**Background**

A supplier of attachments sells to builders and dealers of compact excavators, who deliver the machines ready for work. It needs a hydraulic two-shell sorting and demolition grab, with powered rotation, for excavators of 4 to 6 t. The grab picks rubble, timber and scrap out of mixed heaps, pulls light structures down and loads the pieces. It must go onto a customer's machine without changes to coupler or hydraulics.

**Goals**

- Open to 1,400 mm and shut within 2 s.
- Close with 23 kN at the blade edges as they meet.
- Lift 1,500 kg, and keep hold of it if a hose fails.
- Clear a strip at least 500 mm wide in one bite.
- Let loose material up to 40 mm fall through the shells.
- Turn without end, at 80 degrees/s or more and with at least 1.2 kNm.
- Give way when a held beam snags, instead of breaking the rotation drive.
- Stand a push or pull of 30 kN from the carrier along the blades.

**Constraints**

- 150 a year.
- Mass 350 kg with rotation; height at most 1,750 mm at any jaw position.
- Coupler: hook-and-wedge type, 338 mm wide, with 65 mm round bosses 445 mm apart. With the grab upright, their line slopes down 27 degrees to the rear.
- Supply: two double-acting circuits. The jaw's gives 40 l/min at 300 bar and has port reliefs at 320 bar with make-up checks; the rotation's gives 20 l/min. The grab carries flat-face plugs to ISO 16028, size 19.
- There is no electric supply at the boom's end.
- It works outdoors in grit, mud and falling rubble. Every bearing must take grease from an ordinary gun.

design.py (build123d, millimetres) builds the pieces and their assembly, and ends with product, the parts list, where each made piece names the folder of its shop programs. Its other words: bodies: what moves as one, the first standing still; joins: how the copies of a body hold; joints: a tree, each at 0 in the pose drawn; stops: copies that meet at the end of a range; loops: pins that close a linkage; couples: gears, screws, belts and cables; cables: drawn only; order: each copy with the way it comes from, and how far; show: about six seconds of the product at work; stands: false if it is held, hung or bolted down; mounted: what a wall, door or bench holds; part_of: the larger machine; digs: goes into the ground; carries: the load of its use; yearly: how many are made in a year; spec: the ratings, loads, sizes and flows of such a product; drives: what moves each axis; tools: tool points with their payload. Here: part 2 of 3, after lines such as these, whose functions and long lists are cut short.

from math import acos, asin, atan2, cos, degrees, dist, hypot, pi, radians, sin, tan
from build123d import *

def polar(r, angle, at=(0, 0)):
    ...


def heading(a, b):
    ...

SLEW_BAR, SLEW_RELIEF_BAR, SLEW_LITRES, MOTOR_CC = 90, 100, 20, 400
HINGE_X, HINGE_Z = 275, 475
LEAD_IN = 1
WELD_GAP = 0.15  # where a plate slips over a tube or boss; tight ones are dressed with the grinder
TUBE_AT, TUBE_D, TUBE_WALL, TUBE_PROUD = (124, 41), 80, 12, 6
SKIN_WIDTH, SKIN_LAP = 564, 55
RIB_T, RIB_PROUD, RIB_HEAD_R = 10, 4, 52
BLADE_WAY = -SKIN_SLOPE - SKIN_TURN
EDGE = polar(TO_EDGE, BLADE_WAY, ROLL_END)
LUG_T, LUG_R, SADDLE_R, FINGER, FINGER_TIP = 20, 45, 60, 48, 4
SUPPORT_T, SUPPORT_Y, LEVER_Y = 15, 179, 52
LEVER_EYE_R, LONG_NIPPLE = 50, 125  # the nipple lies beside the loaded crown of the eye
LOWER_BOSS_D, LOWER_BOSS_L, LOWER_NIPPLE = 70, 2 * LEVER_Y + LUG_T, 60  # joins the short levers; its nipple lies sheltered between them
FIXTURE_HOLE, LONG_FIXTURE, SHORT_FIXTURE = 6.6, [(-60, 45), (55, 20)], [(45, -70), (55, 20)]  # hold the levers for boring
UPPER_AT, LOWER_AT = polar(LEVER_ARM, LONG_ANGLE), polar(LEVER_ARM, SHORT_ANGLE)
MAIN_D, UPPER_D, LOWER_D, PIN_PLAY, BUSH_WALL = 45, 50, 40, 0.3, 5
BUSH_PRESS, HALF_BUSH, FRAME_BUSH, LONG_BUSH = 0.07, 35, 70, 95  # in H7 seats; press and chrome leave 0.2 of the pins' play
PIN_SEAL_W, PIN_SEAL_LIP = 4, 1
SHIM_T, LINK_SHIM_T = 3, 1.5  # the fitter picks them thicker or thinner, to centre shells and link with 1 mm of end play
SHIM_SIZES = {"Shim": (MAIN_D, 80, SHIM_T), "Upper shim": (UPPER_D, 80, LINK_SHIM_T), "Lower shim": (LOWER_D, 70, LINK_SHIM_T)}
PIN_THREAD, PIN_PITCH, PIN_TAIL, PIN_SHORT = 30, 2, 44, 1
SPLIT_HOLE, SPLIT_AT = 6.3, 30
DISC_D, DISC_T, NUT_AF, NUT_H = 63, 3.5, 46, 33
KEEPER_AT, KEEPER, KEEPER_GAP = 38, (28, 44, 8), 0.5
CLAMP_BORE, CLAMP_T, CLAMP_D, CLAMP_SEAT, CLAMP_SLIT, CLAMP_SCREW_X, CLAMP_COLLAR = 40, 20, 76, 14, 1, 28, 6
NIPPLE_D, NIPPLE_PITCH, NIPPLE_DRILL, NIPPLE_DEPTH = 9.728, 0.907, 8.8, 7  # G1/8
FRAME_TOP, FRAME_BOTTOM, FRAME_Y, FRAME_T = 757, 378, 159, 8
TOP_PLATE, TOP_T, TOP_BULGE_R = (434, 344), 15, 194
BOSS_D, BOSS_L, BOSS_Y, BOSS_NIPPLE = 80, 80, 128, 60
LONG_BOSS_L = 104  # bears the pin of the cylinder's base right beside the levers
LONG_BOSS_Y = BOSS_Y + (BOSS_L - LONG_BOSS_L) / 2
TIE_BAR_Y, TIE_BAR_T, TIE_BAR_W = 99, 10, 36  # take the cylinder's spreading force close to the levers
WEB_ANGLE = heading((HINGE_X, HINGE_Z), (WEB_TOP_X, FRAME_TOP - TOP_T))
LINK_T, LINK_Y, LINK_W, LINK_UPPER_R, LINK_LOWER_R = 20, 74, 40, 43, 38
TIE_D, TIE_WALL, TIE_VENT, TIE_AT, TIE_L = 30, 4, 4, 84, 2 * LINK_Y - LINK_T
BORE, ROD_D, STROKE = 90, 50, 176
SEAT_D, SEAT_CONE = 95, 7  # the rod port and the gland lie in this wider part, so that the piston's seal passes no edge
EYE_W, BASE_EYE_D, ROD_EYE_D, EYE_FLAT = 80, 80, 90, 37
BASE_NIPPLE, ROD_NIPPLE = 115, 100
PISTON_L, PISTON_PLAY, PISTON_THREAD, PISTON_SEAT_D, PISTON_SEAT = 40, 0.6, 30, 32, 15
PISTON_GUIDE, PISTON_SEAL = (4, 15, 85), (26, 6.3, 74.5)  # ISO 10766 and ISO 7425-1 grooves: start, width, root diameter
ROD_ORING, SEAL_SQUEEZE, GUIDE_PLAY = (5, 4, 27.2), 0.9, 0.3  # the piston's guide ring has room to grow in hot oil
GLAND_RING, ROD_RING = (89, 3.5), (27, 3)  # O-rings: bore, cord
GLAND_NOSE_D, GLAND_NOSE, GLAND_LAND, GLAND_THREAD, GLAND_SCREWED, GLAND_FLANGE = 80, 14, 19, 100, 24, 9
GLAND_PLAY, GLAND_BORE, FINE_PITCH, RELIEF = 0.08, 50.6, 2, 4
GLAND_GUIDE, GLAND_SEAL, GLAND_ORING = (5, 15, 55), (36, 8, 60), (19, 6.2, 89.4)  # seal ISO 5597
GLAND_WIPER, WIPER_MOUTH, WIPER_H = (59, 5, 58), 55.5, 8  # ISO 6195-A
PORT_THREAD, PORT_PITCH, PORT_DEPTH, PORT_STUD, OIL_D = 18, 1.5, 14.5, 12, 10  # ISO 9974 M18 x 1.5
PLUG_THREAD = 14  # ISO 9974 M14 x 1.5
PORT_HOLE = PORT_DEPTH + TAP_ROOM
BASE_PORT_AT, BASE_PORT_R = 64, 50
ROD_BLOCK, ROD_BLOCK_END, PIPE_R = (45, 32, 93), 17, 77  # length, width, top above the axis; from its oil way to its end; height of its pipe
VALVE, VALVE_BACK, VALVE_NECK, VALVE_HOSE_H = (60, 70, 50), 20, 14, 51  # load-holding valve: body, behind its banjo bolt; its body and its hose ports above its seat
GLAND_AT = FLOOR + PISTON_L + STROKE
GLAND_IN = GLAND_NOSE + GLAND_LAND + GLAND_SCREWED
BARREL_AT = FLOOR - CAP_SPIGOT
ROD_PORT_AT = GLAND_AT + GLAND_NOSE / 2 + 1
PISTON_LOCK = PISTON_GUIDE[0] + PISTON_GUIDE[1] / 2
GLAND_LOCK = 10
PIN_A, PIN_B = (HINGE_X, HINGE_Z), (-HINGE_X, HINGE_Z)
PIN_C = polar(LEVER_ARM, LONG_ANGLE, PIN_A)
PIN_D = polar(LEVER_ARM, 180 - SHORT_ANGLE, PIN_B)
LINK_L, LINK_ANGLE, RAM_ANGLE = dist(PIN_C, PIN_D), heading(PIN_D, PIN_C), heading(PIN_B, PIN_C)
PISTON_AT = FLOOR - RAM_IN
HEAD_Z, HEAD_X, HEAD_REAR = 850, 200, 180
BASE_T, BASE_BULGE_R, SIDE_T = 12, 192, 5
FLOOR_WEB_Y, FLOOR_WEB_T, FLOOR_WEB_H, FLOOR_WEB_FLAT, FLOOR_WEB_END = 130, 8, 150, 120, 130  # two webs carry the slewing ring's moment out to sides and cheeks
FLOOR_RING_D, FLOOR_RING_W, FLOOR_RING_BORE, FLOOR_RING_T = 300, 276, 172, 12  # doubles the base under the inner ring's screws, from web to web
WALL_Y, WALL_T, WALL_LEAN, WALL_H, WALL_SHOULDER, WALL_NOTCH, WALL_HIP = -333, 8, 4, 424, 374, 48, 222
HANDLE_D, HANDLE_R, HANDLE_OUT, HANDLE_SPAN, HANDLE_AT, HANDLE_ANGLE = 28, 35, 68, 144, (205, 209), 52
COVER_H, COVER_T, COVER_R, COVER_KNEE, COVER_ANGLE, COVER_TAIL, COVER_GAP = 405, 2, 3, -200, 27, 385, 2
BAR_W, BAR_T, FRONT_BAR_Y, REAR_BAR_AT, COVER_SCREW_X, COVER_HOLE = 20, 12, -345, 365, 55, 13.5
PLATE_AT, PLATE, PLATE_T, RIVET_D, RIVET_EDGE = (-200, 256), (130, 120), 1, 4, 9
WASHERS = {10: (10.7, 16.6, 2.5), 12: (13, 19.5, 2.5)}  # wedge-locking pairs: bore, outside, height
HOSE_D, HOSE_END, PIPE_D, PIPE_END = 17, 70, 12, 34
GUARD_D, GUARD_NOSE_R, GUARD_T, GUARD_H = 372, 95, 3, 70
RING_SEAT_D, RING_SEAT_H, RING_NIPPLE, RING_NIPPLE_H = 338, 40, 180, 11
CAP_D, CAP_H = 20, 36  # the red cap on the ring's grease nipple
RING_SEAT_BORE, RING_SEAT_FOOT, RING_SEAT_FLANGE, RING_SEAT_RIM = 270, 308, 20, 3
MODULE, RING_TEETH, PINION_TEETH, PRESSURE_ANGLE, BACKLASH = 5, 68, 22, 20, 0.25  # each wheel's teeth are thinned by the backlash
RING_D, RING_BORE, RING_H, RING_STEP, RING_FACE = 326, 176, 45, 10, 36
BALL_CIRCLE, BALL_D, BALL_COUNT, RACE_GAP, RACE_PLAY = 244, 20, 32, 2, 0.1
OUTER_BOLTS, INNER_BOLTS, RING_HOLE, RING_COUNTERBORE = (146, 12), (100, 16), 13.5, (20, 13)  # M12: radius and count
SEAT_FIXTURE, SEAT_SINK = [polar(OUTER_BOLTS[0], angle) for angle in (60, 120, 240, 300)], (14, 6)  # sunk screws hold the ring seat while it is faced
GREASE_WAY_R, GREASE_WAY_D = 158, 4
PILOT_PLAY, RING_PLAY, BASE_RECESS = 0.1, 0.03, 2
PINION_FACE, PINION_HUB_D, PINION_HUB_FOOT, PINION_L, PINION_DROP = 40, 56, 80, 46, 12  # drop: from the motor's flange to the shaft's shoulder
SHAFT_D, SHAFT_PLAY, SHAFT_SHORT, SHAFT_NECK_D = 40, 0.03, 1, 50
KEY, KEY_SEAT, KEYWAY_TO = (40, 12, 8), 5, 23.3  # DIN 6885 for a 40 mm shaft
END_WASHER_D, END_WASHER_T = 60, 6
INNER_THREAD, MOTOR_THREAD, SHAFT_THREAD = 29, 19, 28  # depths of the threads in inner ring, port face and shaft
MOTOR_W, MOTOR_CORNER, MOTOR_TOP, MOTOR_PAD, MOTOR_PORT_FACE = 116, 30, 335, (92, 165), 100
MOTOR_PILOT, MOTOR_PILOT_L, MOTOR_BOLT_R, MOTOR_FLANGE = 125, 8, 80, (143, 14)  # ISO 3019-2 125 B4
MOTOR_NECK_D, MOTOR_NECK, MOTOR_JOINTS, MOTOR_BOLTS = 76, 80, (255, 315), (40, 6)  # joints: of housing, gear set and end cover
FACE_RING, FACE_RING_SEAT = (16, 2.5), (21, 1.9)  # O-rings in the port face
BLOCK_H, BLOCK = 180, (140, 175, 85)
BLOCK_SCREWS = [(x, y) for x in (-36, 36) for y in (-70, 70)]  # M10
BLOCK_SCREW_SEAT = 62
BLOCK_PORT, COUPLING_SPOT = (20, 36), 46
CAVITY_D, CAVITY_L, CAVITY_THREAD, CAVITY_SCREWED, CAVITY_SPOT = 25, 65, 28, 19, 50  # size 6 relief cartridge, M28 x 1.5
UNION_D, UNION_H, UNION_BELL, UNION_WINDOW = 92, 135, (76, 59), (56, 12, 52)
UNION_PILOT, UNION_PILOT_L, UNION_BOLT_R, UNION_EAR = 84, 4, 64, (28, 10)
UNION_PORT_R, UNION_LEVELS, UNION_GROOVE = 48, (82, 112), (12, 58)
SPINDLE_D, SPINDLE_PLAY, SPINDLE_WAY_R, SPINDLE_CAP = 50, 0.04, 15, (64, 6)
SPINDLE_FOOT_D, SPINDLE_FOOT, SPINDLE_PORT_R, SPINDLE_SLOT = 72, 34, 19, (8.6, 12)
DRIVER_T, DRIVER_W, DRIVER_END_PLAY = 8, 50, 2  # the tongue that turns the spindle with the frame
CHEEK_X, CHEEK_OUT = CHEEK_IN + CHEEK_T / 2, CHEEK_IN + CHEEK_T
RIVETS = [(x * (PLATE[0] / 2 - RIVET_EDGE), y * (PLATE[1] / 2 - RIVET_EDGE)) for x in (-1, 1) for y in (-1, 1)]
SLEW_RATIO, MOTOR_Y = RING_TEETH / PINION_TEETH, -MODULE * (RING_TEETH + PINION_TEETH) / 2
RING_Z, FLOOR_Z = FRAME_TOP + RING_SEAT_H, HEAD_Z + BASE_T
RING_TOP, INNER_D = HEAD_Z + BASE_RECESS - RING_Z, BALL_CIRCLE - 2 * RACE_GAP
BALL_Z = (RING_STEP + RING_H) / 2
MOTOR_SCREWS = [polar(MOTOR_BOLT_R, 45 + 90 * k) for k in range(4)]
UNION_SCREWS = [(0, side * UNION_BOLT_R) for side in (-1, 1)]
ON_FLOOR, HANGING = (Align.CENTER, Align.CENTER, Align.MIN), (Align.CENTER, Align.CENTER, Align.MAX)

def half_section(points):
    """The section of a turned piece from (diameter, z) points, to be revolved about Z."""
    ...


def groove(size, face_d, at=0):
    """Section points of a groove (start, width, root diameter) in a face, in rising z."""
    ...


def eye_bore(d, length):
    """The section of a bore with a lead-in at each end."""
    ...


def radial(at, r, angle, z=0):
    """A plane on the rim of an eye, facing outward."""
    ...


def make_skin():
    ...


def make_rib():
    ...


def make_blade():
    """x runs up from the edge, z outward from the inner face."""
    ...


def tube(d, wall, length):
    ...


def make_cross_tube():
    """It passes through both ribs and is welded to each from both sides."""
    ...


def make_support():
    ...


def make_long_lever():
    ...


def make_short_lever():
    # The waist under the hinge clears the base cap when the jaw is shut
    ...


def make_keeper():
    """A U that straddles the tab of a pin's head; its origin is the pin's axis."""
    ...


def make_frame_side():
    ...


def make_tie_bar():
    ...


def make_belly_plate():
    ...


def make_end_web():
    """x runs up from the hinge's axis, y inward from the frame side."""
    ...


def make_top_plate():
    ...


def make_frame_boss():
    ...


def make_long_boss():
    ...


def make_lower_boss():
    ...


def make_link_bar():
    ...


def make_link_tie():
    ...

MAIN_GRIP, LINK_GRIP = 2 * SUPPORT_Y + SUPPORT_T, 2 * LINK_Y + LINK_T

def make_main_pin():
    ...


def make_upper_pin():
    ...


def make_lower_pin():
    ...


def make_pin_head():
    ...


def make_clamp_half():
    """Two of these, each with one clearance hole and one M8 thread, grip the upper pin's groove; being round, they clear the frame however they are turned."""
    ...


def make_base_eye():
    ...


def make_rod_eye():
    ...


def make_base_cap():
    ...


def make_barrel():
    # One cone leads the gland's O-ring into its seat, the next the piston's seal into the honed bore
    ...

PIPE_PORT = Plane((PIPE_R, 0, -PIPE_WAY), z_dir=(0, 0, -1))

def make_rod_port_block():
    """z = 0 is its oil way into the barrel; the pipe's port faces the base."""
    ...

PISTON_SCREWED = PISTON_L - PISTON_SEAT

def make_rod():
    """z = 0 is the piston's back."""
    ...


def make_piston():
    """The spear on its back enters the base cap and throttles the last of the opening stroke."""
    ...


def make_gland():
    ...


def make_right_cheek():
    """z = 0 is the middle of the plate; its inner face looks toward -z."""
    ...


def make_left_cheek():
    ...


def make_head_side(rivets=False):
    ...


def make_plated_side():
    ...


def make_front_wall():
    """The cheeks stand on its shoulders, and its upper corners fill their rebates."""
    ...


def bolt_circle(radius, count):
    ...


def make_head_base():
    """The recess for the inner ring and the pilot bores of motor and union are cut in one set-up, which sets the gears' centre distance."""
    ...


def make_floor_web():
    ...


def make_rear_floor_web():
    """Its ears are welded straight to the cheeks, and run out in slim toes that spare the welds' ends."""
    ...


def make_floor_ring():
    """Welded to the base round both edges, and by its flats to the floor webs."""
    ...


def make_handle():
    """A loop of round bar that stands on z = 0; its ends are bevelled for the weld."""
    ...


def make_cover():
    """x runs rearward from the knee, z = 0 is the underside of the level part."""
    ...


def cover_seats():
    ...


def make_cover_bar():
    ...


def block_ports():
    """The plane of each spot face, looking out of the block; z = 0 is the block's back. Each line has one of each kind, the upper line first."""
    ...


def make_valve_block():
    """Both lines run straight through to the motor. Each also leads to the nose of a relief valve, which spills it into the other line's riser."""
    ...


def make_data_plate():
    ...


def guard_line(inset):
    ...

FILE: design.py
def make_gear_guard():
    """One strip, rolled round the slewing ring and the pinion; it hangs from the head's base."""
    with BuildPart() as guard:
        with BuildSketch():
            add(guard_line(0))
            add(guard_line(GUARD_T), mode=Mode.SUBTRACT)
        extrude(amount=-GUARD_H)
    return guard.part


RING_SEAT_TOP, RING_SEAT_UNDER, RING_SEAT_PILOT = RING_SEAT_H + RING_SEAT_RIM, RING_SEAT_H - RING_SEAT_FLANGE, RING_D + RING_PLAY
RING_SEAT_UPPER = [(RING_SEAT_PILOT + 2 * LEAD_IN, RING_SEAT_TOP), (RING_SEAT_PILOT, RING_SEAT_TOP - LEAD_IN), (RING_SEAT_PILOT, RING_SEAT_H),
                   (RING_SEAT_BORE + 2, RING_SEAT_H), (RING_SEAT_BORE, RING_SEAT_H - 1), (RING_SEAT_BORE, RING_SEAT_UNDER)]
RING_NIPPLE_PLANE = radial((0, 0), RING_SEAT_D / 2, RING_NIPPLE, RING_NIPPLE_H)
GREASE_WAY_AT, GREASE_WAY_IN = polar(GREASE_WAY_R, RING_NIPPLE), RING_SEAT_D / 2 - GREASE_WAY_R


def make_ring_seat():
    """Welded on the top plate, then faced, bored and tapped. Its rim centres the outer ring, and a drilled way takes grease from the nipple up into that ring."""
    outside = [(RING_SEAT_FOOT, RING_SEAT_UNDER), (RING_SEAT_FOOT, 0), (RING_SEAT_D, 0), (RING_SEAT_D, RING_SEAT_TOP - 1), (RING_SEAT_D - 2, RING_SEAT_TOP)]
    with BuildPart() as seat:
        revolve(half_section(outside + RING_SEAT_UPPER), Axis.Z)
        with Locations(bolt_circle(*OUTER_BOLTS)):
            Hole(12 / 2)
        with Locations([(x, y, RING_SEAT_H - SEAT_SINK[1]) for x, y in SEAT_FIXTURE]):
            CounterSinkHole(FIXTURE_HOLE / 2, SEAT_SINK[0] / 2, counter_sink_angle=118)
        with Locations(RING_NIPPLE_PLANE):
            CounterBoreHole(NIPPLE_DRILL / 2, NIPPLE_D / 2, NIPPLE_DEPTH + 1, GREASE_WAY_IN)
        with Locations((*GREASE_WAY_AT, RING_NIPPLE_H)):
            Cylinder(GREASE_WAY_D / 2, RING_SEAT_H, align=ON_FLOOR, mode=Mode.SUBTRACT)
    return seat.part


DRIVER_Z = FRAME_TOP + RING_SEAT_UNDER
DRIVER_H = FLOOR_Z + SPINDLE_FOOT + SPINDLE_SLOT[1] - DRIVER_END_PLAY - DRIVER_Z


def make_union_driver():
    """It spans the ring seat's bore; its tongue stands between the hose ends and enters the spindle's slot."""
    half = [(RING_SEAT_BORE / 2 - WELD_GAP, 0), (RING_SEAT_BORE / 2 - WELD_GAP, RING_SEAT_FLANGE - 2), (DRIVER_W / 2, RING_SEAT_FLANGE - 2), (DRIVER_W / 2, DRIVER_H)]
    with BuildPart() as driver:
        with BuildSketch() as face:
            Polygon(*half, *[(-x, y) for x, y in reversed(half)], align=None)
            fillet([v for v in face.vertices() if abs(v.X) < DRIVER_W and v.Y < DRIVER_H / 2], 20)
            fillet(face.vertices().group_by(Axis.Y)[-1], 4)
        extrude(amount=DRIVER_T / 2, both=True)
    return driver.part


def gear_face(teeth):
    """Involute spur teeth, one of them centred on +x."""
    pitch = MODULE * teeth / 2
    base, root, tip = pitch * cos(radians(PRESSURE_ANGLE)), pitch - 1.25 * MODULE, pitch + MODULE

    def half_angle(r):
        roll = [tan(acos(base / v)) - acos(base / v) for v in (pitch, max(r, base))]
        return degrees((pi * MODULE / 2 - BACKLASH) / (2 * pitch) + roll[0] - roll[1])

    start, step = max(base, root + 0.3 * MODULE), 360 / teeth
    flank = [(r, half_angle(r)) for r in (start + (tip - start) * k / 4 for k in range(5))]
    foot = flank[0][1] + degrees(0.25 * MODULE / root)
    with BuildSketch() as face:
        with BuildLine():
            for k in range(teeth):
                for side in (-1, 1):
                    points = [polar(r, k * step + side * angle) for r, angle in flank]
                    Spline(points)
                    TangentArc(points[0], polar(root, k * step + side * foot), tangent=polar(-1, k * step + side * flank[0][1]))
                ThreePointArc([polar(tip, k * step + side * flank[-1][1]) for side in (-1, 0, 1)])
                ThreePointArc([polar(root, k * step + angle) for angle in (foot, step / 2, step - foot)])
        make_face()
    return face.sketch


def make_pinion():
    """z = 0 is its lower face; the hub bears on the motor shaft's shoulder."""
    with BuildPart() as pinion:
        extrude(gear_face(PINION_TEETH), PINION_FACE)
        revolve(half_section([(0, PINION_FACE), (PINION_HUB_FOOT, PINION_FACE), (PINION_HUB_D, PINION_L), (0, PINION_L)]), Axis.Z)
        revolve(Pos(0, 0, PINION_L / 2) * eye_bore(SHAFT_D, PINION_L), Axis.Z, mode=Mode.SUBTRACT)
        Box(KEYWAY_TO, KEY[1], PINION_L, align=(Align.MIN, Align.CENTER, Align.MIN), mode=Mode.SUBTRACT)
    return pinion.part


def make_end_washer():
    with BuildPart() as washer:
        Cylinder(END_WASHER_D / 2, END_WASHER_T, align=ON_FLOOR)
        Hole(RING_HOLE / 2)
    return washer.part


# Bought parts

def turned(points, hexagon=None):
    """A body from (diameter, z) points, with a hexagon (across flats, from, to) whose middle they fill."""
    with BuildPart() as part:
        if hexagon:
            flats, low, high = hexagon
            with BuildSketch(Plane.XY.offset(low)):
                RegularPolygon(flats / 2, 6, major_radius=False)
                if points[0][0]:
                    Circle(points[0][0] / 2, mode=Mode.SUBTRACT)
            extrude(amount=high - low)
        revolve(half_section(points), Axis.Z)
    return part.part


def make_bush(pin, length, fed=True):
    """Hardened steel bush with a grease hole toward +x and a ring groove round the middle of its bore."""
    d, z = pin + 2 * BUSH_WALL + BUSH_PRESS, length / 2
    inside = [(pin + 1, -z), (pin, 0.5 - z), *groove((-2, 4, pin + 2), pin), (pin, z - 0.5), (pin + 1, z)]
    with BuildPart() as bush:
        revolve(half_section([(d - 1, z), (d, z - 1), (d, 1 - z), (d - 1, -z), *inside]), Axis.Z)
        if fed:
            with Locations(radial((0, 0), d / 2, 0)):
                Hole(2, BUSH_WALL + 1)
    return bush.part


def make_castle_nut():
    with BuildPart() as nut:
        add(turned([(PIN_THREAD, 0), (42, 0), (42, NUT_H), (PIN_THREAD, NUT_H)], (NUT_AF, 0, 24)))
        with BuildSketch(Plane.XY.offset(24)):
            with PolarLocations(0, 3, 90, 180):
                Rectangle(NUT_AF, 7)
        extrude(amount=NUT_H, mode=Mode.SUBTRACT)
    return nut.part


def make_disc_spring():
    """As set by the castle nut; it is 4.25 high when free."""
    return turned([(31, 1), (DISC_D, 0), (DISC_D, DISC_T - 1), (31, DISC_T)])


def make_split_pin():
    """z = 0 is the middle of the pin that it locks; its eye lies in the nut's slot, and its legs are opened."""
    with BuildPart() as split_pin:
        Cylinder(2.95, 44)
        with Locations(Pos(0, 0, 20.4) * Rot(0, 90, 0)):
            Cylinder(5.9, 6.2)
            Cylinder(2.5, 6.2, mode=Mode.SUBTRACT)
        for side in (-1, 1):
            with Locations(Pos(0, 0, -21.3) * Rot(0, 180 - 65 * side, 0)):
                Cylinder(1.5, 16, align=ON_FLOOR)
    return split_pin.part


def make_nipple():
    return turned([(0, -NIPPLE_DEPTH + 1), (NIPPLE_D, -NIPPLE_DEPTH + 1), (NIPPLE_D, 3), (5, 6), (5, 8), (6.5, 9), (6.5, 10.5), (4, 12), (0, 12)], (11, 0, 4))


def make_seal(size, face_d):
    """A ring that lies in a groove (start, width, root diameter) and touches the face opposite."""
    _, width, root = size
    return turned([(root, 0.1), (face_d, 0.1), (face_d, width - 0.1), (root, width - 0.1)])


def make_wiper():
    """Its heel lies in the groove, and its lip stands out through the gland's mouth."""
    _, width, root = GLAND_WIPER
    lip = ROD_D - SEAL_SQUEEZE
    return turned([(GLAND_BORE + 1, 0.1), (root, 0.1), (root, width - 0.1), (WIPER_MOUTH - 0.5, width - 0.1), (WIPER_MOUTH - 0.5, WIPER_H - 2),
                   (lip + 1.5, WIPER_H), (lip, WIPER_H), (lip, WIPER_H - 1), (GLAND_BORE + 1, width - 1)])


def make_pin_seal():
    """Pressed into the end of a boss; its lip keeps grit out and lets spent grease pass."""
    seat, lip, z = MAIN_D + 2 * BUSH_WALL + BUSH_PRESS, MAIN_D - PIN_PLAY - PIN_SEAL_LIP, PIN_SEAL_W
    return turned([(MAIN_D + 1, -z), (seat, -z), (seat, 0), (MAIN_D + 4, 0), (MAIN_D + 4, -1.5), (lip + 1, 0), (lip, 0), (lip, -1), (MAIN_D + 1, -2.5)])


def make_shim(pin, outside, thickness):
    return tube(outside, (outside - pin) / 2 - 0.25, thickness)


def make_guide_ring(size, face_d):
    with BuildPart() as ring:
        add(make_seal(size, face_d))
        Box(BORE, 3, 2 * size[1], align=(Align.MAX, Align.CENTER, Align.CENTER), mode=Mode.SUBTRACT)
    return ring.part


def make_oring(bore, cord):
    with BuildPart() as ring:
        Torus((bore + cord) / 2, cord / 2)
    return ring.part


def make_cap_screw(d, length, head, key):
    with BuildPart() as screw:
        add(turned([(0, -length), (d - 1.2, -length), (d, 0.6 - length), (d, 0), (head, 0), (head, 0.9 * d), (head - 0.2 * d, d), (0, d)]))
        with BuildSketch(Plane.XY.offset(d)):
            RegularPolygon(key / 2, 6, major_radius=False)
        extrude(amount=-0.55 * d, mode=Mode.SUBTRACT)
    return screw.part


def make_set_screw(d, length):
    with BuildPart() as screw:
        add(turned([(0, -length), (d - 1.2, -length), (d, 0.6 - length), (d, 0), (0, 0)]))
        with BuildSketch():
            RegularPolygon(d / 4, 6, major_radius=False)
        extrude(amount=-0.39 * length, mode=Mode.SUBTRACT)
    return screw.part


def make_washer(size):
    bore, outside, height = WASHERS[size]
    return turned([(bore, 0), (outside, 0), (outside, height), (bore, height)])


def make_cover_bolt():
    return turned([(0, -20), (10.8, -20), (12, -19.4), (12, 0), (0, 0)], (18, 0, 7.5))


def make_rivet():
    grip = SIDE_T + PLATE_T
    return turned([(0, -grip - 2.4), (4, -grip - 2), (7, -grip), (RIVET_D, -grip), (RIVET_D, 0), (7, 0), (4, 2), (0, 2.4)])


STUD = [(OIL_D, -PORT_STUD), (PORT_THREAD, -PORT_STUD), (PORT_THREAD, 0)]


def make_coupling():
    """ISO 16028 size 19 flat-face plug, nose 30, on a straight stud connector."""
    body = [(44, 0), (44, 6), (32, 8), (32, 34), (30, 36), (30, 42), (26, 44), (26, 48), (30, 50), (30, 71), (28, 72), (OIL_D, 72)]
    return turned(STUD + body, (36, 10, 30))


def make_hose_end():
    """Stud connector, 12S union nut and crimped ferrule."""
    body = [(20, 0), (20, 30), (16, 30), (16, 34), (23, 34), (23, HOSE_END), (OIL_D, HOSE_END)]
    return turned(STUD + body, (24, 0, 28))


def make_pipe_end():
    """Stud connector with a 12S cutting ring and its nut."""
    return turned(STUD + [(20, 0), (20, PIPE_END), (OIL_D, PIPE_END)], (24, 0, PIPE_END - 3))


VALVE_MIDDLE = VALVE_NECK + VALVE[2] / 2
VALVE_PORTS = [(-SPINDLE_PORT_R, VALVE_HOSE_H), (SPINDLE_PORT_R, VALVE_HOSE_H), (0, PIPE_R - BASE_PORT_R)]  # grip hose, open hose, pipe
VALVE_FACES = [Plane((VALVE[0] - VALVE_BACK, y, z), x_dir=(0, 0, 1), z_dir=(1, 0, 0)) for y, z in VALVE_PORTS]

def make_holding_valve():
    """Counterbalance valve on its banjo bolt, with x toward the rod. The open line passes through it to the pipe. Its check, poppet and pilot way are left out"""
    top, front = VALVE_NECK + VALVE[2], VALVE[0] - VALVE_BACK
    with BuildPart() as valve:
        with Locations((-VALVE_BACK, 0, VALVE_NECK)):
            Box(*VALVE, align=(Align.MIN, Align.CENTER, Align.MIN))
        add(turned([(0, -PORT_STUD), *STUD[1:], (26, 0), (26, top + 2), (0, top + 2)], (24, top + 2, top + 10)))
        with Locations(radial((-VALVE_BACK / 10, 0), VALVE[1] / 2, 90, VALVE_MIDDLE)):
            add(turned([(0, 0), (18, 0), (18, 22), (14, 24), (0, 24)], (24, 0, 10)))
        with Locations((0, 0, -PORT_STUD)):
            Cylinder(OIL_D / 2, PORT_STUD + VALVE_HOSE_H, align=ON_FLOOR, mode=Mode.SUBTRACT)
        with Locations((0, -SPINDLE_PORT_R / 2, VALVE_HOSE_H)):
            Box(OIL_D + 2, OIL_D + 2 + SPINDLE_PORT_R, OIL_D + 2, mode=Mode.SUBTRACT)
        with Locations(VALVE_FACES[0]):
            CounterBoreHole(OIL_D / 2, PORT_THREAD / 2, PORT_HOLE, front)
        with Locations(VALVE_FACES[1:]):
            Hole(PORT_THREAD / 2, PORT_HOLE)
        with BuildSketch(Plane.YZ.offset(front - PORT_HOLE)):
            SlotArc(Edge.make_line(*VALVE_PORTS[1:]), OIL_D + 2)
        extrude(amount=-OIL_D, mode=Mode.SUBTRACT)
    return valve.part


def make_relief_valve():
    """Its nose seats on the cavity's floor, and the waist faces the riser; outside stand the spring chamber, lock nut and adjusting screw."""
    land, screwed = CAVITY_D - 0.1, 3 - CAVITY_SCREWED
    nose = [(0, -CAVITY_L), (land, -CAVITY_L), (land, -56), (20, -56), (20, -40), (land, -40), (land, screwed)]
    with BuildPart() as valve:
        add(turned(nose + [(CAVITY_THREAD, screwed), (CAVITY_THREAD, 0), (40, 0), (40, 34), (34, 38), (0, 38)], (41, 1, 26)))
        add(turned([(0, 38), (16, 38), (16, 62), (12, 66), (0, 66)], (22, 38, 46)))
    return valve.part


def make_nipple_cap():
    """It snaps over the nipple's head."""
    inside = [(0, 12.2), (6.6, 12.2), (6.6, 8.9), (5.7, 8.1), (5.7, 7), (8, 4)]
    return turned(inside + [(CAP_D, 4), (CAP_D, 2 + CAP_H), (CAP_D - 4, 4 + CAP_H), (0, 4 + CAP_H)])


def raceway():
    with BuildPart() as way:
        with Locations((0, 0, BALL_Z)):
            Torus(BALL_CIRCLE / 2, BALL_D / 2 + RACE_PLAY)
    return way.part


def make_outer_ring():
    """The slewing ring's geared half, with its raceway, bolt holes, grease way and the upper lip seal; z = 0 is its underside."""
    bore = BALL_CIRCLE + 2 * RACE_GAP
    with BuildPart() as ring:
        with Locations((0, 0, RING_H - RING_FACE)):
            add(extrude(gear_face(RING_TEETH), RING_FACE, mode=Mode.PRIVATE))
        revolve(half_section([(0, 0), (RING_D - 2, 0), (RING_D, 1), (RING_D, RING_H), (bore + 12, RING_H), (bore + 8, RING_H + 4), (0, RING_H + 4)]), Axis.Z)
        lip = INNER_D + 2 * RACE_PLAY
        revolve(half_section([(0, 0), (bore, 0), (bore, RING_H + 1), (lip, RING_H + 2), (lip, RING_H + 4), (0, RING_H + 4)]), Axis.Z, mode=Mode.SUBTRACT)
        add(raceway(), mode=Mode.SUBTRACT)
        with Locations([(x, y, RING_H) for x, y in bolt_circle(*OUTER_BOLTS)]):
            CounterBoreHole(RING_HOLE / 2, RING_COUNTERBORE[0] / 2, RING_COUNTERBORE[1])
        with Locations(GREASE_WAY_AT):
            Cylinder(GREASE_WAY_D / 2, BALL_Z + GREASE_WAY_D, align=ON_FLOOR, mode=Mode.SUBTRACT)
        with Locations(radial((0, 0), GREASE_WAY_R, RING_NIPPLE, BALL_Z)):
            Cylinder(GREASE_WAY_D / 2 - 0.5, GREASE_WAY_R - BALL_CIRCLE / 2, align=HANGING, mode=Mode.SUBTRACT)
    return ring.part


def make_inner_ring():
    """The slewing ring's other half, with the lower lip seal. The balls are one body with it"""
    lip = BALL_CIRCLE + 2 * (RACE_GAP - RACE_PLAY)
    outside = [(INNER_D - 12, RING_STEP), (INNER_D - 8, RING_STEP - 4), (lip, RING_STEP - 4), (lip, RING_STEP - 2), (INNER_D, RING_STEP - 1),
               (INNER_D, RING_TOP - 0.5), (INNER_D - 1, RING_TOP)]
    with BuildPart() as ring:
        revolve(half_section([(RING_BORE, RING_STEP), *outside, (RING_BORE, RING_TOP)]), Axis.Z)
        with Locations((0, 0, BALL_Z)):
            Torus(BALL_CIRCLE / 2, BALL_D / 2 - 2 * RACE_PLAY, mode=Mode.SUBTRACT)
        with Locations([Rot(0, 0, (k + 0.5) * 360 / BALL_COUNT) * Pos(BALL_CIRCLE / 2, 0, BALL_Z) for k in range(BALL_COUNT)]):
            Sphere(BALL_D / 2)
        with Locations([(x, y, RING_TOP) for x, y in bolt_circle(*INNER_BOLTS)]):
            Hole(12 / 2, INNER_THREAD + 4)
    return ring.part


MOTOR_FACE = Plane((0, -MOTOR_PORT_FACE, BLOCK_H - BASE_T), x_dir=(1, 0, 0), z_dir=(0, -1, 0))
MOTOR_PORTS = [(-way * BLOCK_PORT[0], way * BLOCK_PORT[1]) for way in (1, -1)]
SHAFT_END = SHAFT_SHORT - PINION_DROP - PINION_L
SHAFT_INSIDE = [(SHAFT_NECK_D, 10), (SHAFT_NECK_D + 10, 10), (SHAFT_NECK_D + 10, 30), (SHAFT_NECK_D, 30), (SHAFT_NECK_D, 70)]


def make_motor():
    """Flange, bearing neck, valve housing with its port face toward -y, gear set and bolted end cover; z = 0 is the flange's face."""
    with BuildPart() as motor:
        with BuildSketch():
            RectangleRounded(MOTOR_FLANGE[0], MOTOR_FLANGE[0], 15)
        extrude(amount=MOTOR_FLANGE[1])
        pilot = MOTOR_PILOT - PILOT_PLAY
        add(turned([(0, -MOTOR_PILOT_L), (pilot - 2, -MOTOR_PILOT_L), (pilot, 1 - MOTOR_PILOT_L), (pilot, MOTOR_FLANGE[1]), (MOTOR_NECK_D + 16, MOTOR_FLANGE[1]),
                    (MOTOR_NECK_D, MOTOR_FLANGE[1] + 8), (MOTOR_NECK_D, MOTOR_NECK), (0, MOTOR_NECK)]))
        for low, high in zip((MOTOR_NECK, *MOTOR_JOINTS), (*MOTOR_JOINTS, MOTOR_TOP)):
            with BuildPart() as slab:
                with BuildSketch(Plane.XY.offset(low)):
                    RectangleRounded(MOTOR_W, MOTOR_W, MOTOR_CORNER)
                extrude(amount=high - low)
                chamfer(slab.edges().filter_by(Plane.XY), 1.5)
        with BuildSketch(MOTOR_FACE):
            RectangleRounded(*MOTOR_PAD, 8)
        extrude(amount=-MOTOR_PORT_FACE)
        with BuildSketch(Plane.XY.offset(MOTOR_TOP)):
            with PolarLocations(*MOTOR_BOLTS):
                RegularPolygon(8, 6, major_radius=False)
        extrude(amount=7)
        room = [(d + 0.1, z + (0.1 if z > 20 else -0.1)) for d, z in SHAFT_INSIDE]
        add(turned([(0, -MOTOR_PILOT_L), (room[0][0], -MOTOR_PILOT_L), *room, (0, room[-1][1])]), mode=Mode.SUBTRACT)
        with Locations([(x, y, MOTOR_FLANGE[1]) for x, y in MOTOR_SCREWS]):
            Hole(RING_HOLE / 2, MOTOR_FLANGE[1])
        with Locations(MOTOR_FACE):
            with Locations(MOTOR_PORTS):
                CounterBoreHole(OIL_D / 2 + 1, FACE_RING_SEAT[0] / 2, FACE_RING_SEAT[1], MOTOR_PORT_FACE / 2)
            with Locations(BLOCK_SCREWS):
                Hole(10 / 2, MOTOR_THREAD + 3)
    return motor.part


KEY_PLANE = Plane((SHAFT_D / 2 - KEY_SEAT, 0, (SHAFT_END - PINION_DROP) / 2), x_dir=(0, 0, 1), z_dir=(1, 0, 0))


def make_motor_shaft():
    seat = SHAFT_D - SHAFT_PLAY
    with BuildPart() as shaft:
        add(turned([(0, SHAFT_END), (seat - 2, SHAFT_END), (seat, SHAFT_END + 1), (seat, -PINION_DROP), (SHAFT_NECK_D, -PINION_DROP), *SHAFT_INSIDE, (0, SHAFT_INSIDE[-1][1])]))
        with BuildSketch(KEY_PLANE):
            SlotOverall(*KEY[:2])
        extrude(amount=KEY[2], mode=Mode.SUBTRACT)
        with Locations((0, 0, SHAFT_END)):
            Cylinder(12 / 2, SHAFT_THREAD + 3, align=ON_FLOOR, mode=Mode.SUBTRACT)
    return shaft.part


def make_key():
    with BuildPart() as key:
        with BuildSketch():
            SlotOverall(KEY[0] - 0.2, KEY[1] - 0.02)
        extrude(amount=KEY[2])
    return key.part


UNION_PORTS = [radial((0, 0), UNION_PORT_R, angle, z) for angle, z in zip((180, 0), UNION_LEVELS)]
SPINDLE_PORTS = [Plane((0, side * SPINDLE_PORT_R, SPINDLE_FOOT), x_dir=(0, 1, 0), z_dir=(0, 0, -1)) for side in (-1, 1)]


def make_union_housing():
    """Each side port opens into a ring groove round the spindle. Windows in the foot show the hose ends. The seals between the grooves are left out"""
    bell, roof = UNION_BELL
    pilot = UNION_PILOT - PILOT_PLAY
    grooves = [p for z in UNION_LEVELS for p in groove((z - UNION_GROOVE[0] / 2, *UNION_GROOVE), SPINDLE_D)]
    with BuildPart() as housing:
        with BuildSketch():
            SlotCenterToCenter(2 * UNION_BOLT_R, UNION_EAR[0], rotation=90)
        extrude(amount=UNION_EAR[1])
        add(turned([(0, -UNION_PILOT_L), (pilot - 2, -UNION_PILOT_L), (pilot, 1 - UNION_PILOT_L), (pilot, 0), (UNION_D, 0), (UNION_D, UNION_H - 2), (UNION_D - 4, UNION_H), (0, UNION_H)]))
        with Locations(UNION_PORTS):
            Cylinder(COUPLING_SPOT / 2 - 1, UNION_PORT_R / 2, align=HANGING)
        add(turned([(0, -UNION_PILOT_L), (bell, -UNION_PILOT_L), (bell, roof), (SPINDLE_D, roof), *grooves, (SPINDLE_D, UNION_H), (0, UNION_H)]), mode=Mode.SUBTRACT)
        with BuildSketch(Plane.YZ):
            with Locations((0, sum(UNION_WINDOW[1:]) / 2)):
                RectangleRounded(UNION_WINDOW[0], UNION_WINDOW[2] - UNION_WINDOW[1], 8)
        extrude(amount=UNION_D, both=True, mode=Mode.SUBTRACT)
        with Locations(UNION_PORTS):
            CounterBoreHole(OIL_D / 2, PORT_THREAD / 2, PORT_DEPTH + 1, UNION_PORT_R / 2)
        with Locations(UNION_SCREWS):
            Hole(11 / 2)
    return housing.part


def make_union_spindle():
    """Two oil ways lead from the housing's grooves down to the ports in its foot."""
    shank, shoulder, cap = SPINDLE_D - SPINDLE_PLAY, UNION_BELL[1] - 0.1, UNION_H + 0.1
    with BuildPart() as spindle:
        add(turned([(0, SPINDLE_FOOT), (SPINDLE_FOOT_D, SPINDLE_FOOT), (SPINDLE_FOOT_D, shoulder), (shank, shoulder), (shank, cap),
                    (SPINDLE_CAP[0], cap), (SPINDLE_CAP[0], cap + SPINDLE_CAP[1]), (0, cap + SPINDLE_CAP[1])]))
        with Locations(SPINDLE_PORTS):
            Hole(PORT_THREAD / 2, PORT_HOLE)
        for side, z in zip((-1, 1), UNION_LEVELS):
            with Locations((0, side * SPINDLE_WAY_R, SPINDLE_FOOT + PORT_STUD)):
                Cylinder(OIL_D / 2 - 0.1, z + OIL_D / 2 + 1 - SPINDLE_FOOT - PORT_STUD, align=ON_FLOOR, mode=Mode.SUBTRACT)
            with Locations(radial((0, 0), SPINDLE_D / 2, 90 * side, z)):
                Cylinder(OIL_D / 2 + 0.5, SPINDLE_D / 2 - SPINDLE_WAY_R, align=HANGING, mode=Mode.SUBTRACT)
        with BuildSketch(Plane.YZ):
            slot, deep = SPINDLE_SLOT[0] / 2, SPINDLE_FOOT + SPINDLE_SLOT[1]
            half = [(slot + LEAD_IN, SPINDLE_FOOT), (slot, SPINDLE_FOOT + LEAD_IN), (slot, deep)]
            Polygon(*half, *[(-y, z) for y, z in reversed(half)], align=None)
        extrude(amount=SPINDLE_FOOT_D, both=True, mode=Mode.SUBTRACT)
    return spindle.part


def make_plug():
    return turned([(0, -PORT_STUD), (PLUG_THREAD, -PORT_STUD), (PLUG_THREAD, 0), (0, 0)], (19, 0, 6))


# Places

def upright(at=(0, 0), y=0, turn=0):
    """A sketch plane stood up in the side view, its z toward the front."""
    return Pos(at[0], y, at[1]) * Rot(90, 0, 0) * Rot(0, 0, turn)


def lengthwise(x):
    """A sketch plane of the head, its x rearward and its z toward +x."""
    return Location(Plane((x, 0, HEAD_Z), x_dir=(0, 1, 0), z_dir=(1, 0, 0)))


def on_washer(place, size):
    return place * Pos(0, 0, WASHERS[size][2])


def rim(at, r, angle):
    return Location(radial(at, r, angle))


def pin_place(at, grip, turn):
    """A pin that enters from the front, with the tab of its head toward turn."""
    return upright(at, -grip / 2, turn) * Rot(180, 0, 0)


def point(place, x=0, y=0, z=0):
    return list((place * Pos(x, y, z)).position)


def way_of(place, x=0, y=0, z=1):
    return [b - a for a, b in zip(point(place), point(place, x, y, z))]


RIGHT = upright(PIN_A)
LEFT = Rot(0, 0, 180) * RIGHT
SHELLS, SIDES = (RIGHT, LEFT), (1, -1)
TUBE_WAY = heading((0, 0), TUBE_AT)
LINK = upright(PIN_D, 0, LINK_ANGLE)
RAM = Location(Plane((PIN_B[0], 0, PIN_B[1]), x_dir=(-sin(radians(RAM_ANGLE)), 0, cos(radians(RAM_ANGLE))), z_dir=(cos(radians(RAM_ANGLE)), 0, sin(radians(RAM_ANGLE)))))
PISTON, GLAND = RAM * Pos(0, 0, PISTON_AT), RAM * Pos(0, 0, GLAND_AT)
BASE_EYE, ROD_EYE = upright(PIN_B, 0, RAM_ANGLE), upright(PIN_C, 0, RAM_ANGLE) * Rot(0, 180, 0)
BOSSES = [shell * Pos(0, 0, side * y) * Rot(0, 0, BOSS_NIPPLE) for shell, y in zip(SHELLS, (BOSS_Y, LONG_BOSS_Y)) for side in SIDES]
BOSS_ENDS = [shell * Pos(0, 0, side * y) * Rot(0, flip, 0) * Pos(0, 0, length / 2 - LEAD_IN / 2)
             for shell, y, length in zip(SHELLS, (BOSS_Y, LONG_BOSS_Y), (BOSS_L, LONG_BOSS_L)) for side in SIDES for flip in (0, 180)]
SHIMS = [shell * Pos(0, 0, side * (SUPPORT_Y - (SUPPORT_T + SHIM_T) / 2)) for shell in SHELLS for side in SIDES]
WEBS = [shell * Rot(0, 0, WEB_ANGLE) * Pos(0, 0, side * (FRAME_Y - FRAME_T)) * Rot(-90 * side, 0, 0) for shell in SHELLS for side in SIDES]
LOWER_BOSS = LEFT * Pos(*LOWER_AT) * Rot(0, 0, LOWER_NIPPLE)
LONG_LEVERS = [RIGHT * Pos(0, 0, side * LEVER_Y) for side in SIDES]
SHORT_LEVERS = [LEFT * Pos(0, 0, side * LEVER_Y) for side in SIDES]
MAIN_PINS = [pin_place(PIN_A, MAIN_GRIP, TUBE_WAY), pin_place(PIN_B, MAIN_GRIP, 180 - TUBE_WAY)]
UPPER_PIN, LOWER_PIN = pin_place(PIN_C, LINK_GRIP, LINK_ANGLE + 180), pin_place(PIN_D, LINK_GRIP, LINK_ANGLE)
PIN_ENDS = [place * Pos(0, 0, MAIN_GRIP) for place in MAIN_PINS] + [LOWER_PIN * Pos(0, 0, LINK_GRIP)]
PINS = [*MAIN_PINS, UPPER_PIN, LOWER_PIN]
CLAMPS = [UPPER_PIN * Pos(0, 0, LINK_GRIP + 0.5 + CLAMP_T / 2) * Rot(0, 0, turn) for turn in (0, 180)]
CLAMP_SCREWS = [place * Pos(CLAMP_SCREW_X, CLAMP_SEAT) * Rot(-90, 0, 0) for place in CLAMPS]
NIPPLES = [
    *[place * rim((0, 0), BOSS_D / 2, 0) for place in BOSSES],
    *[place * rim(UPPER_AT, LEVER_EYE_R, LONG_NIPPLE) for place in LONG_LEVERS],
    LOWER_BOSS * rim((0, 0), LOWER_BOSS_D / 2, 0),
    BASE_EYE * rim((0, 0), BASE_EYE_D / 2, BASE_NIPPLE), ROD_EYE * rim((0, 0), ROD_EYE_D / 2, ROD_NIPPLE),
]
HANDLES = [lengthwise(side * CHEEK_OUT) * Pos(*HANDLE_AT) * Rot(0, 0, HANDLE_ANGLE) * Rot(90 - 90 * side, 0, 0) for side in SIDES]
COVER = Pos(0, COVER_KNEE, HEAD_Z + COVER_H) * Rot(0, 0, 90)
COVER_BOLTS = [COVER * seat * Pos(0, side * COVER_SCREW_X, COVER_T) for seat in cover_seats() for side in SIDES]
RING_SEAT, RING, UNION, MOTOR = Pos(0, 0, FRAME_TOP), Pos(0, 0, RING_Z), Pos(0, 0, FLOOR_Z), Pos(0, MOTOR_Y, FLOOR_Z)
RING_GREASE = RING_SEAT * Location(RING_NIPPLE_PLANE)
SHAFT = MOTOR * Rot(0, 0, 90 + 180 / PINION_TEETH)  # a gap of the pinion faces the ring's tooth
PINION = SHAFT * Pos(0, 0, -PINION_DROP - PINION_L)
SHAFT_BOLT = PINION * Pos(0, 0, -END_WASHER_T) * Rot(180, 0, 0)
MOTOR_BOLT_SEATS = [MOTOR * Pos(x, y, MOTOR_FLANGE[1]) for x, y in MOTOR_SCREWS]
UNION_BOLT_SEATS = [UNION * Pos(x, y, UNION_EAR[1]) for x, y in UNION_SCREWS]
VALVE_BLOCK = MOTOR * Location(MOTOR_FACE)
BLOCK_BOLT_SEATS = [VALVE_BLOCK * Pos(x, y, BLOCK_SCREW_SEAT) for x, y in BLOCK_SCREWS]
PORTS = {name: [VALVE_BLOCK * Location(plane) for plane in planes] for name, planes in block_ports().items()}
JAW_PORTS = [UNION * Location(plane) for plane in UNION_PORTS]
DATA_PLATE = lengthwise(HEAD_X) * Pos(*PLATE_AT)
HOLDING_VALVE = RAM * Location(radial((0, 0), BASE_PORT_R, 0, BASE_PORT_AT))
ROD_PORT = RAM * Pos(0, 0, ROD_PORT_AT)
VALVE_ENDS, SPINDLE_ENDS = [HOLDING_VALVE * Location(plane) for plane in VALVE_FACES[:2]], [UNION * Location(plane) for plane in SPINDLE_PORTS]
PIPE_ENDS = [HOLDING_VALVE * Location(VALVE_FACES[2]), ROD_PORT * Location(PIPE_PORT)]

if __name__ == "__main__":
    skin, rib, blade, cross_tube, support = make_skin(), make_rib(), make_blade(), make_cross_tube(), make_support()
    long_lever, short_lever, keeper, link_bar, clamp_half = make_long_lever(), make_short_lever(), make_keeper(), make_link_bar(), make_clamp_half()
    frame_side, tie_bar, end_web, main_pin, pin_head = make_frame_side(), make_tie_bar(), make_end_web(), make_main_pin(), make_pin_head()
    boss, long_boss, pin_seal = make_frame_boss(), make_long_boss(), make_pin_seal()
    shim, upper_shim, lower_shim = [make_shim(*sizes) for sizes in SHIM_SIZES.values()]
    handle, cover_bar = make_handle(), make_cover_bar()
    frame_bush, long_bush, upper_bush = make_bush(MAIN_D, FRAME_BUSH), make_bush(MAIN_D, LONG_BUSH), make_bush(UPPER_D, LUG_T)
    base_bush, lower_bush = make_bush(MAIN_D, HALF_BUSH, fed=False), make_bush(LOWER_D, HALF_BUSH, fed=False)
    nut, disc, split_pin, nipple, rivet = make_castle_nut(), make_disc_spring(), make_split_pin(), make_nipple(), make_rivet()
    block_screw, clamp_screw, union_screw = make_cap_screw(10, 80, 16, 8), make_cap_screw(8, 30, 13, 6), make_cap_screw(10, 25, 16, 8)
    outer_screw, inner_screw, motor_screw = [make_cap_screw(12, length, 18, 10) for length in (50, 45, 30)]
    relief_valve, plug, face_ring = make_relief_valve(), make_plug(), make_oring(*FACE_RING)
    washer = {size: make_washer(size) for size in WASHERS}
    cover_bolt, coupling, hose_end, pipe_end = make_cover_bolt(), make_coupling(), make_hose_end(), make_pipe_end()
    blade_place = Location(Plane((*EDGE, 0), x_dir=(*polar(-1, BLADE_WAY), 0), z_dir=(*polar(1, BLADE_WAY + 90), 0)))
    assembly = Compound(children=[
        *[upright((0, HINGE_Z), side * (FRAME_T / 2 - FRAME_Y)) * frame_side for side in SIDES],  # Frame side
        Pos(0, 0, FRAME_TOP - TOP_T) * make_top_plate(),  # Top plate-1
        Pos(0, 0, FRAME_BOTTOM) * make_belly_plate(),  # Belly plate-1
        *[place * boss for place in BOSSES[:2]],  # Frame boss
        *[place * long_boss for place in BOSSES[2:]],  # Long boss
        *[upright((0, HINGE_Z), -side * TIE_BAR_Y) * tie_bar for side in SIDES],  # Tie bar
        *[place * end_web for place in WEBS],  # End web
        *[place * frame_bush for place in BOSSES[:2]],  # Frame bush
        *[place * long_bush for place in BOSSES[2:]],  # Long bush
        *[place * pin_seal for place in BOSS_ENDS],  # Pin seal
        *[place * shim for place in SHIMS],  # Shim
        *[shell * skin for shell in SHELLS],  # Skin
        *[shell * Pos(0, 0, side * (SKIN_WIDTH + RIB_T) / 2) * rib for shell in SHELLS for side in SIDES],  # Rib
        *[shell * blade_place * blade for shell in SHELLS],  # Blade
        *[shell * Pos(*TUBE_AT) * cross_tube for shell in SHELLS],  # Cross tube
        *[shell * Pos(0, 0, side * SUPPORT_Y) * support for shell in SHELLS for side in SIDES],  # Support
        *[place * long_lever for place in LONG_LEVERS],  # Long lever
        *[place * short_lever for place in SHORT_LEVERS],  # Short lever
        *[place * Pos(*UPPER_AT) * Rot(0, 0, LONG_NIPPLE) * upper_bush for place in LONG_LEVERS],  # Upper bush
        LOWER_BOSS * make_lower_boss(),  # Lower boss-1
        *[LOWER_BOSS * Pos(0, 0, side * (LOWER_BOSS_L - HALF_BUSH) / 2) * lower_bush for side in SIDES],  # Lower bush
        *[LINK * Pos(0, 0, side * LINK_Y) * link_bar for side in SIDES],  # Link bar
        LINK * Pos(TIE_AT, 0) * make_link_tie(),  # Link tie-1
        *[LINK * Pos(LINK_L, 0, side * (TIE_L - LINK_SHIM_T) / 2) * upper_shim for side in SIDES],  # Upper shim
        *[LINK * Pos(0, 0, side * (TIE_L - LINK_SHIM_T) / 2) * lower_shim for side in SIDES],  # Lower shim
        *[place * Pos(0, 0, -KEEPER[2]) * keeper for place in PINS],  # Keeper
        *[place * pin_head for place in PINS],  # Pin head
        *[place * main_pin for place in MAIN_PINS],  # Main pin
        UPPER_PIN * make_upper_pin(),  # Upper pin-1
        LOWER_PIN * make_lower_pin(),  # Lower pin-1
        *[place * disc for place in PIN_ENDS],  # Disc spring
        *[place * Pos(0, 0, DISC_T) * nut for place in PIN_ENDS],  # Castle nut
        *[place * Pos(0, 0, DISC_T + SPLIT_AT) * Rot(90, 0, 0) * split_pin for place in PIN_ENDS],  # Split pin
        *[place * clamp_half for place in CLAMPS],  # Clamp half
        *[place * clamp_screw for place in CLAMP_SCREWS],  # Clamp screw
        *[place * nipple for place in [*NIPPLES, RING_GREASE]],  # Grease nipple
        BASE_EYE * make_base_eye(),  # Base eye-1
        *[BASE_EYE * Pos(0, 0, side * (EYE_W - HALF_BUSH) / 2) * base_bush for side in SIDES],  # Base bush
        RAM * Pos(0, 0, EYE_FLAT) * make_base_cap(),  # Base cap-1
        RAM * Pos(0, 0, BARREL_AT) * make_barrel(),  # Barrel-1
        HOLDING_VALVE * make_holding_valve(),  # Holding valve-1
        ROD_PORT * make_rod_port_block(),  # Rod port block-1
        GLAND * make_gland(),  # Gland-1
        GLAND * Pos(0, 0, GLAND_GUIDE[0]) * make_guide_ring(GLAND_GUIDE, ROD_D + 0.05),  # Rod guide ring-1
        GLAND * Pos(0, 0, GLAND_SEAL[0]) * make_seal(GLAND_SEAL, ROD_D - 2 * SEAL_SQUEEZE),  # Rod seal-1
        GLAND * Pos(0, 0, GLAND_WIPER[0]) * make_wiper(),  # Wiper-1
        GLAND * Pos(0, 0, GLAND_ORING[0] + 2.4) * make_oring(*GLAND_RING),  # Gland O-ring-1
        GLAND * Pos(0, 0, GLAND_ORING[0] + 4.7) * make_seal((0, 1.5, GLAND_ORING[2]), SEAT_D),  # Backup ring-1
        GLAND * Pos(0, 0, GLAND_IN - GLAND_LOCK) * rim((0, 0), GLAND_THREAD / 2 + 6, 0) * make_set_screw(6, 6),  # Gland lock screw-1
        PISTON * make_rod(),  # Rod-1
        ROD_EYE * make_rod_eye(),  # Rod eye-1
        ROD_EYE * Rot(0, 0, ROD_NIPPLE) * make_bush(UPPER_D, EYE_W),  # Rod bush-1
        PISTON * make_piston(),  # Piston-1

        PISTON * Pos(0, 0, PISTON_GUIDE[0]) * make_guide_ring(PISTON_GUIDE, BORE - GUIDE_PLAY),  # Piston guide ring-1
        PISTON * Pos(0, 0, PISTON_SEAL[0]) * make_seal(PISTON_SEAL, BORE + 2 * SEAL_SQUEEZE),  # Piston seal-1
        PISTON * Pos(0, 0, PISTON_SCREWED + ROD_ORING[0] + ROD_ORING[1] / 2) * make_oring(*ROD_RING),  # Rod O-ring-1
        PISTON * Pos(0, 0, PISTON_LOCK) * rim((0, 0), PISTON_THREAD / 2 + 12, 0) * make_set_screw(8, 12),  # Piston lock screw-1
        RING_SEAT * make_ring_seat(),  # Ring seat-1
        RING_GREASE * make_nipple_cap(),  # Nipple cap-1
        upright((0, DRIVER_Z)) * make_union_driver(),  # Union driver-1
        RING * make_outer_ring(),  # Slewing ring outer race-1
        RING * make_inner_ring(),  # Slewing ring inner race-1
        *[RING * Pos(x, y, RING_H - RING_COUNTERBORE[1]) * outer_screw for x, y in bolt_circle(*OUTER_BOLTS)],  # Outer ring screw
        *[Pos(x, y, FLOOR_Z + FLOOR_RING_T) * inner_screw for x, y in bolt_circle(*INNER_BOLTS)],  # Inner ring screw
        Pos(0, 0, HEAD_Z) * make_gear_guard(),  # Gear guard-1
        Pos(0, 0, HEAD_Z) * make_head_base(),  # Head base-1
        lengthwise(SIDE_T / 2 - HEAD_X) * make_head_side(),  # Head side-1
        lengthwise(HEAD_X - SIDE_T / 2) * make_plated_side(),  # Plated side-1
        lengthwise(CHEEK_X) * make_right_cheek(),  # Right cheek-1
        lengthwise(-CHEEK_X) * make_left_cheek(),  # Left cheek-1
        *[place * handle for place in HANDLES],  # Handle
        Pos(0, WALL_Y, HEAD_Z) * Rot(90 + WALL_LEAN, 0, 0) * make_front_wall(),  # Front wall-1
        upright((0, FLOOR_Z), -FLOOR_WEB_Y) * make_floor_web(),  # Floor web-1
        upright((0, FLOOR_Z), FLOOR_WEB_Y) * make_rear_floor_web(),  # Rear floor web-1
        Pos(0, 0, FLOOR_Z) * make_floor_ring(),  # Floor ring-1
        *[COVER * seat * Pos(0, 0, -BAR_T / 2) * cover_bar for seat in cover_seats()],  # Cover bar
        COVER * make_cover(),  # Cover-1
        *[place * washer[12] for place in COVER_BOLTS],  # Cover washer
        *[on_washer(place, 12) * cover_bolt for place in COVER_BOLTS],  # Cover bolt
        MOTOR * make_motor(),  # Slew motor-1
        SHAFT * make_motor_shaft(),  # Slew motor shaft-1
        SHAFT * Location(KEY_PLANE) * make_key(),  # Key-1
        PINION * make_pinion(),  # Pinion-1
        PINION * Pos(0, 0, -END_WASHER_T) * make_end_washer(),  # End washer-1
        *[place * washer[12] for place in [*MOTOR_BOLT_SEATS, SHAFT_BOLT]],  # Motor washer
        *[on_washer(place, 12) * motor_screw for place in [*MOTOR_BOLT_SEATS, SHAFT_BOLT]],  # Motor screw
        *[VALVE_BLOCK * Pos(x, y, -FACE_RING_SEAT[1] / 2) * face_ring for x, y in MOTOR_PORTS],  # Port O-ring
        VALVE_BLOCK * make_valve_block(),  # Valve block-1
        *[place * washer[10] for place in BLOCK_BOLT_SEATS],  # Block washer
        *[on_washer(place, 10) * block_screw for place in BLOCK_BOLT_SEATS],  # Block screw
        *[place * relief_valve for place in PORTS["relief"]],  # Relief valve
        *[place * plug for place in PORTS["gauge"] + PORTS["riser"]],  # Port plug
        UNION * make_union_housing(),  # Rotary union housing-1
        UNION * make_union_spindle(),  # Rotary union spindle-1
        *[place * washer[10] for place in UNION_BOLT_SEATS],  # Union washer
        *[on_washer(place, 10) * union_screw for place in UNION_BOLT_SEATS],  # Union screw
        *[place * coupling for place in PORTS["line"] + JAW_PORTS],  # Coupling
        *[place * hose_end for place in VALVE_ENDS + SPINDLE_ENDS],  # Hose end
        *[place * pipe_end for place in PIPE_ENDS],  # Pipe end
        DATA_PLATE * make_data_plate(),  # Data plate-1
        *[DATA_PLATE * Pos(x, y, PLATE_T) * rivet for x, y in RIVETS],  # Rivet
    ])


def copies(name, *numbers):
    return [f"{name}-{n}" for n in numbers]


def each(name, count):
    return copies(name, *range(1, count + 1))


def made(name, material, finish):
    return {"folder": name.lower().replace(" ", "_"), "material": material, "finish": finish}


def thread(male, d, pitch, start, end):
    """A thread on the piece's z axis, or between two points."""
    ends = [list(p) if isinstance(p, (list, tuple)) else [0, 0, p] for p in (start, end)]
    return {"male": male, "d": d, "pitch": pitch, "from": ends[0], "to": ends[1]}


def tapped(d, pitch, place, depth):
    return thread(False, d, pitch, point(place), point(place, z=-depth))


def bought(name, material="steel", finish="zinc steel", threads=None, **more):
    return {"bought": name, "material": material, "finish": finish, **({"threads": threads} if threads else {}), **more}


def welds(these, those):
    return [[a, b, "weld"] for a in these for b in those]


def put(names, way=None, travel=0, **more):
    return {"put": names if isinstance(names, list) else [names], **({"from": list(way), "travel": travel} if way else {}), **more}


def screw_in(name, places, travel, first=1):
    return [put(f"{name}-{n}", way_of(place), travel) for n, place in enumerate(places, first)]


def at(pin):
    return [pin[0], 0, pin[1]]


S355, WEAR, PAINT = "structural steel S355", "wear steel 450 HB", "#30353e paint"
UP, DOWN, FRONT, BACK, TO_LEFT, TO_RIGHT = (0, 0, 1), (0, 0, -1), (0, -1, 0), (0, 1, 0), (-1, 0, 0), (1, 0, 0)
ALONG, AGAINST = way_of(RAM), way_of(RAM, z=-1)
STUD_THREAD = [thread(True, PORT_THREAD, PORT_PITCH, 0, -PORT_STUD)]
PLUG_THREADS = [thread(True, PLUG_THREAD, PORT_PITCH, 0, -PORT_STUD)]
VALVE_THREADS = [tapped(PORT_THREAD, PORT_PITCH, Location(face), PORT_DEPTH) for face in VALVE_FACES]
SLEWING_RING = (f"four-point contact ball bearing slewing ring {MODULE * (RING_TEETH + 2)} x {RING_BORE} x {RING_TOP}, sealed, hardened raceways, "
                f"external gear module {MODULE} with {RING_TEETH} teeth, 28 kN m static tilting moment")
SLEW_MOTOR = f"orbital hydraulic motor {MOTOR_CC} cm3, 175 bar, high-pressure shaft seal, long bearing housing, ISO 3019-2 125 B4 flange, {SHAFT_D} mm keyed shaft, manifold ports"
ROTARY_UNION = "hydraulic rotary union (swivel joint), 2 passages M18x1.5, 350 bar"

PIECES = {
    **{name: made(name, S355, PAINT) for name in (
        "Frame side", "Tie bar", "Belly plate", "Top plate", "Frame boss", "Long boss", "Cross tube", "Support", "Long lever", "Short lever", "Lower boss",
        "Keeper", "Pin head", "Link bar", "Link tie", "Clamp half", "Base eye", "Base cap", "Barrel", "Rod port block", "Rod eye",
        "Ring seat", "Head base", "Floor web", "Head side", "Plated side", "Right cheek", "Left cheek", "Handle", "Front wall", "Cover bar", "Cover", "Gear guard", "Union driver", "End washer")},
    **{name: made(name, WEAR, PAINT) for name in ("Skin", "Rib", "Blade")},
    **{name: made(name, "alloy steel 42CrMo4", PAINT) for name in ("Main pin", "Upper pin", "Lower pin")},  # only the ends are painted, the shanks are chromed
    "End web": made("End web", "structural steel S690QL", PAINT),  # in S355 its inner tip would yield under the carrier's push
    "Rod": made("Rod", "alloy steel 42CrMo4", "chrome"),
    "Piston": made("Piston", "steel C45", "steel"),
    "Gland": made("Gland", "steel C45", "zinc steel"),
    "Valve block": made("Valve block", "aluminium 7075-T6", PAINT),
    "Pinion": made("Pinion", "case-hardening steel 16MnCr5", "blackened steel"),
    "Data plate": made("Data plate", "aluminium 5052-H32", "aluminium"),
    **{name: made(name, S355, PAINT) for name in ("Floor ring", "Rear floor web")},
    **{name: bought(f"hardened steel bush {d} x {d + 2 * BUSH_WALL} x {length}, 60 HRC, grease groove", finish="steel") for name, d, length in (
        ("Frame bush", MAIN_D, FRAME_BUSH), ("Base bush", MAIN_D, HALF_BUSH), ("Rod bush", UPPER_D, EYE_W), ("Long bush", MAIN_D, LONG_BUSH), ("Upper bush", UPPER_D, LUG_T), ("Lower bush", LOWER_D, HALF_BUSH))},
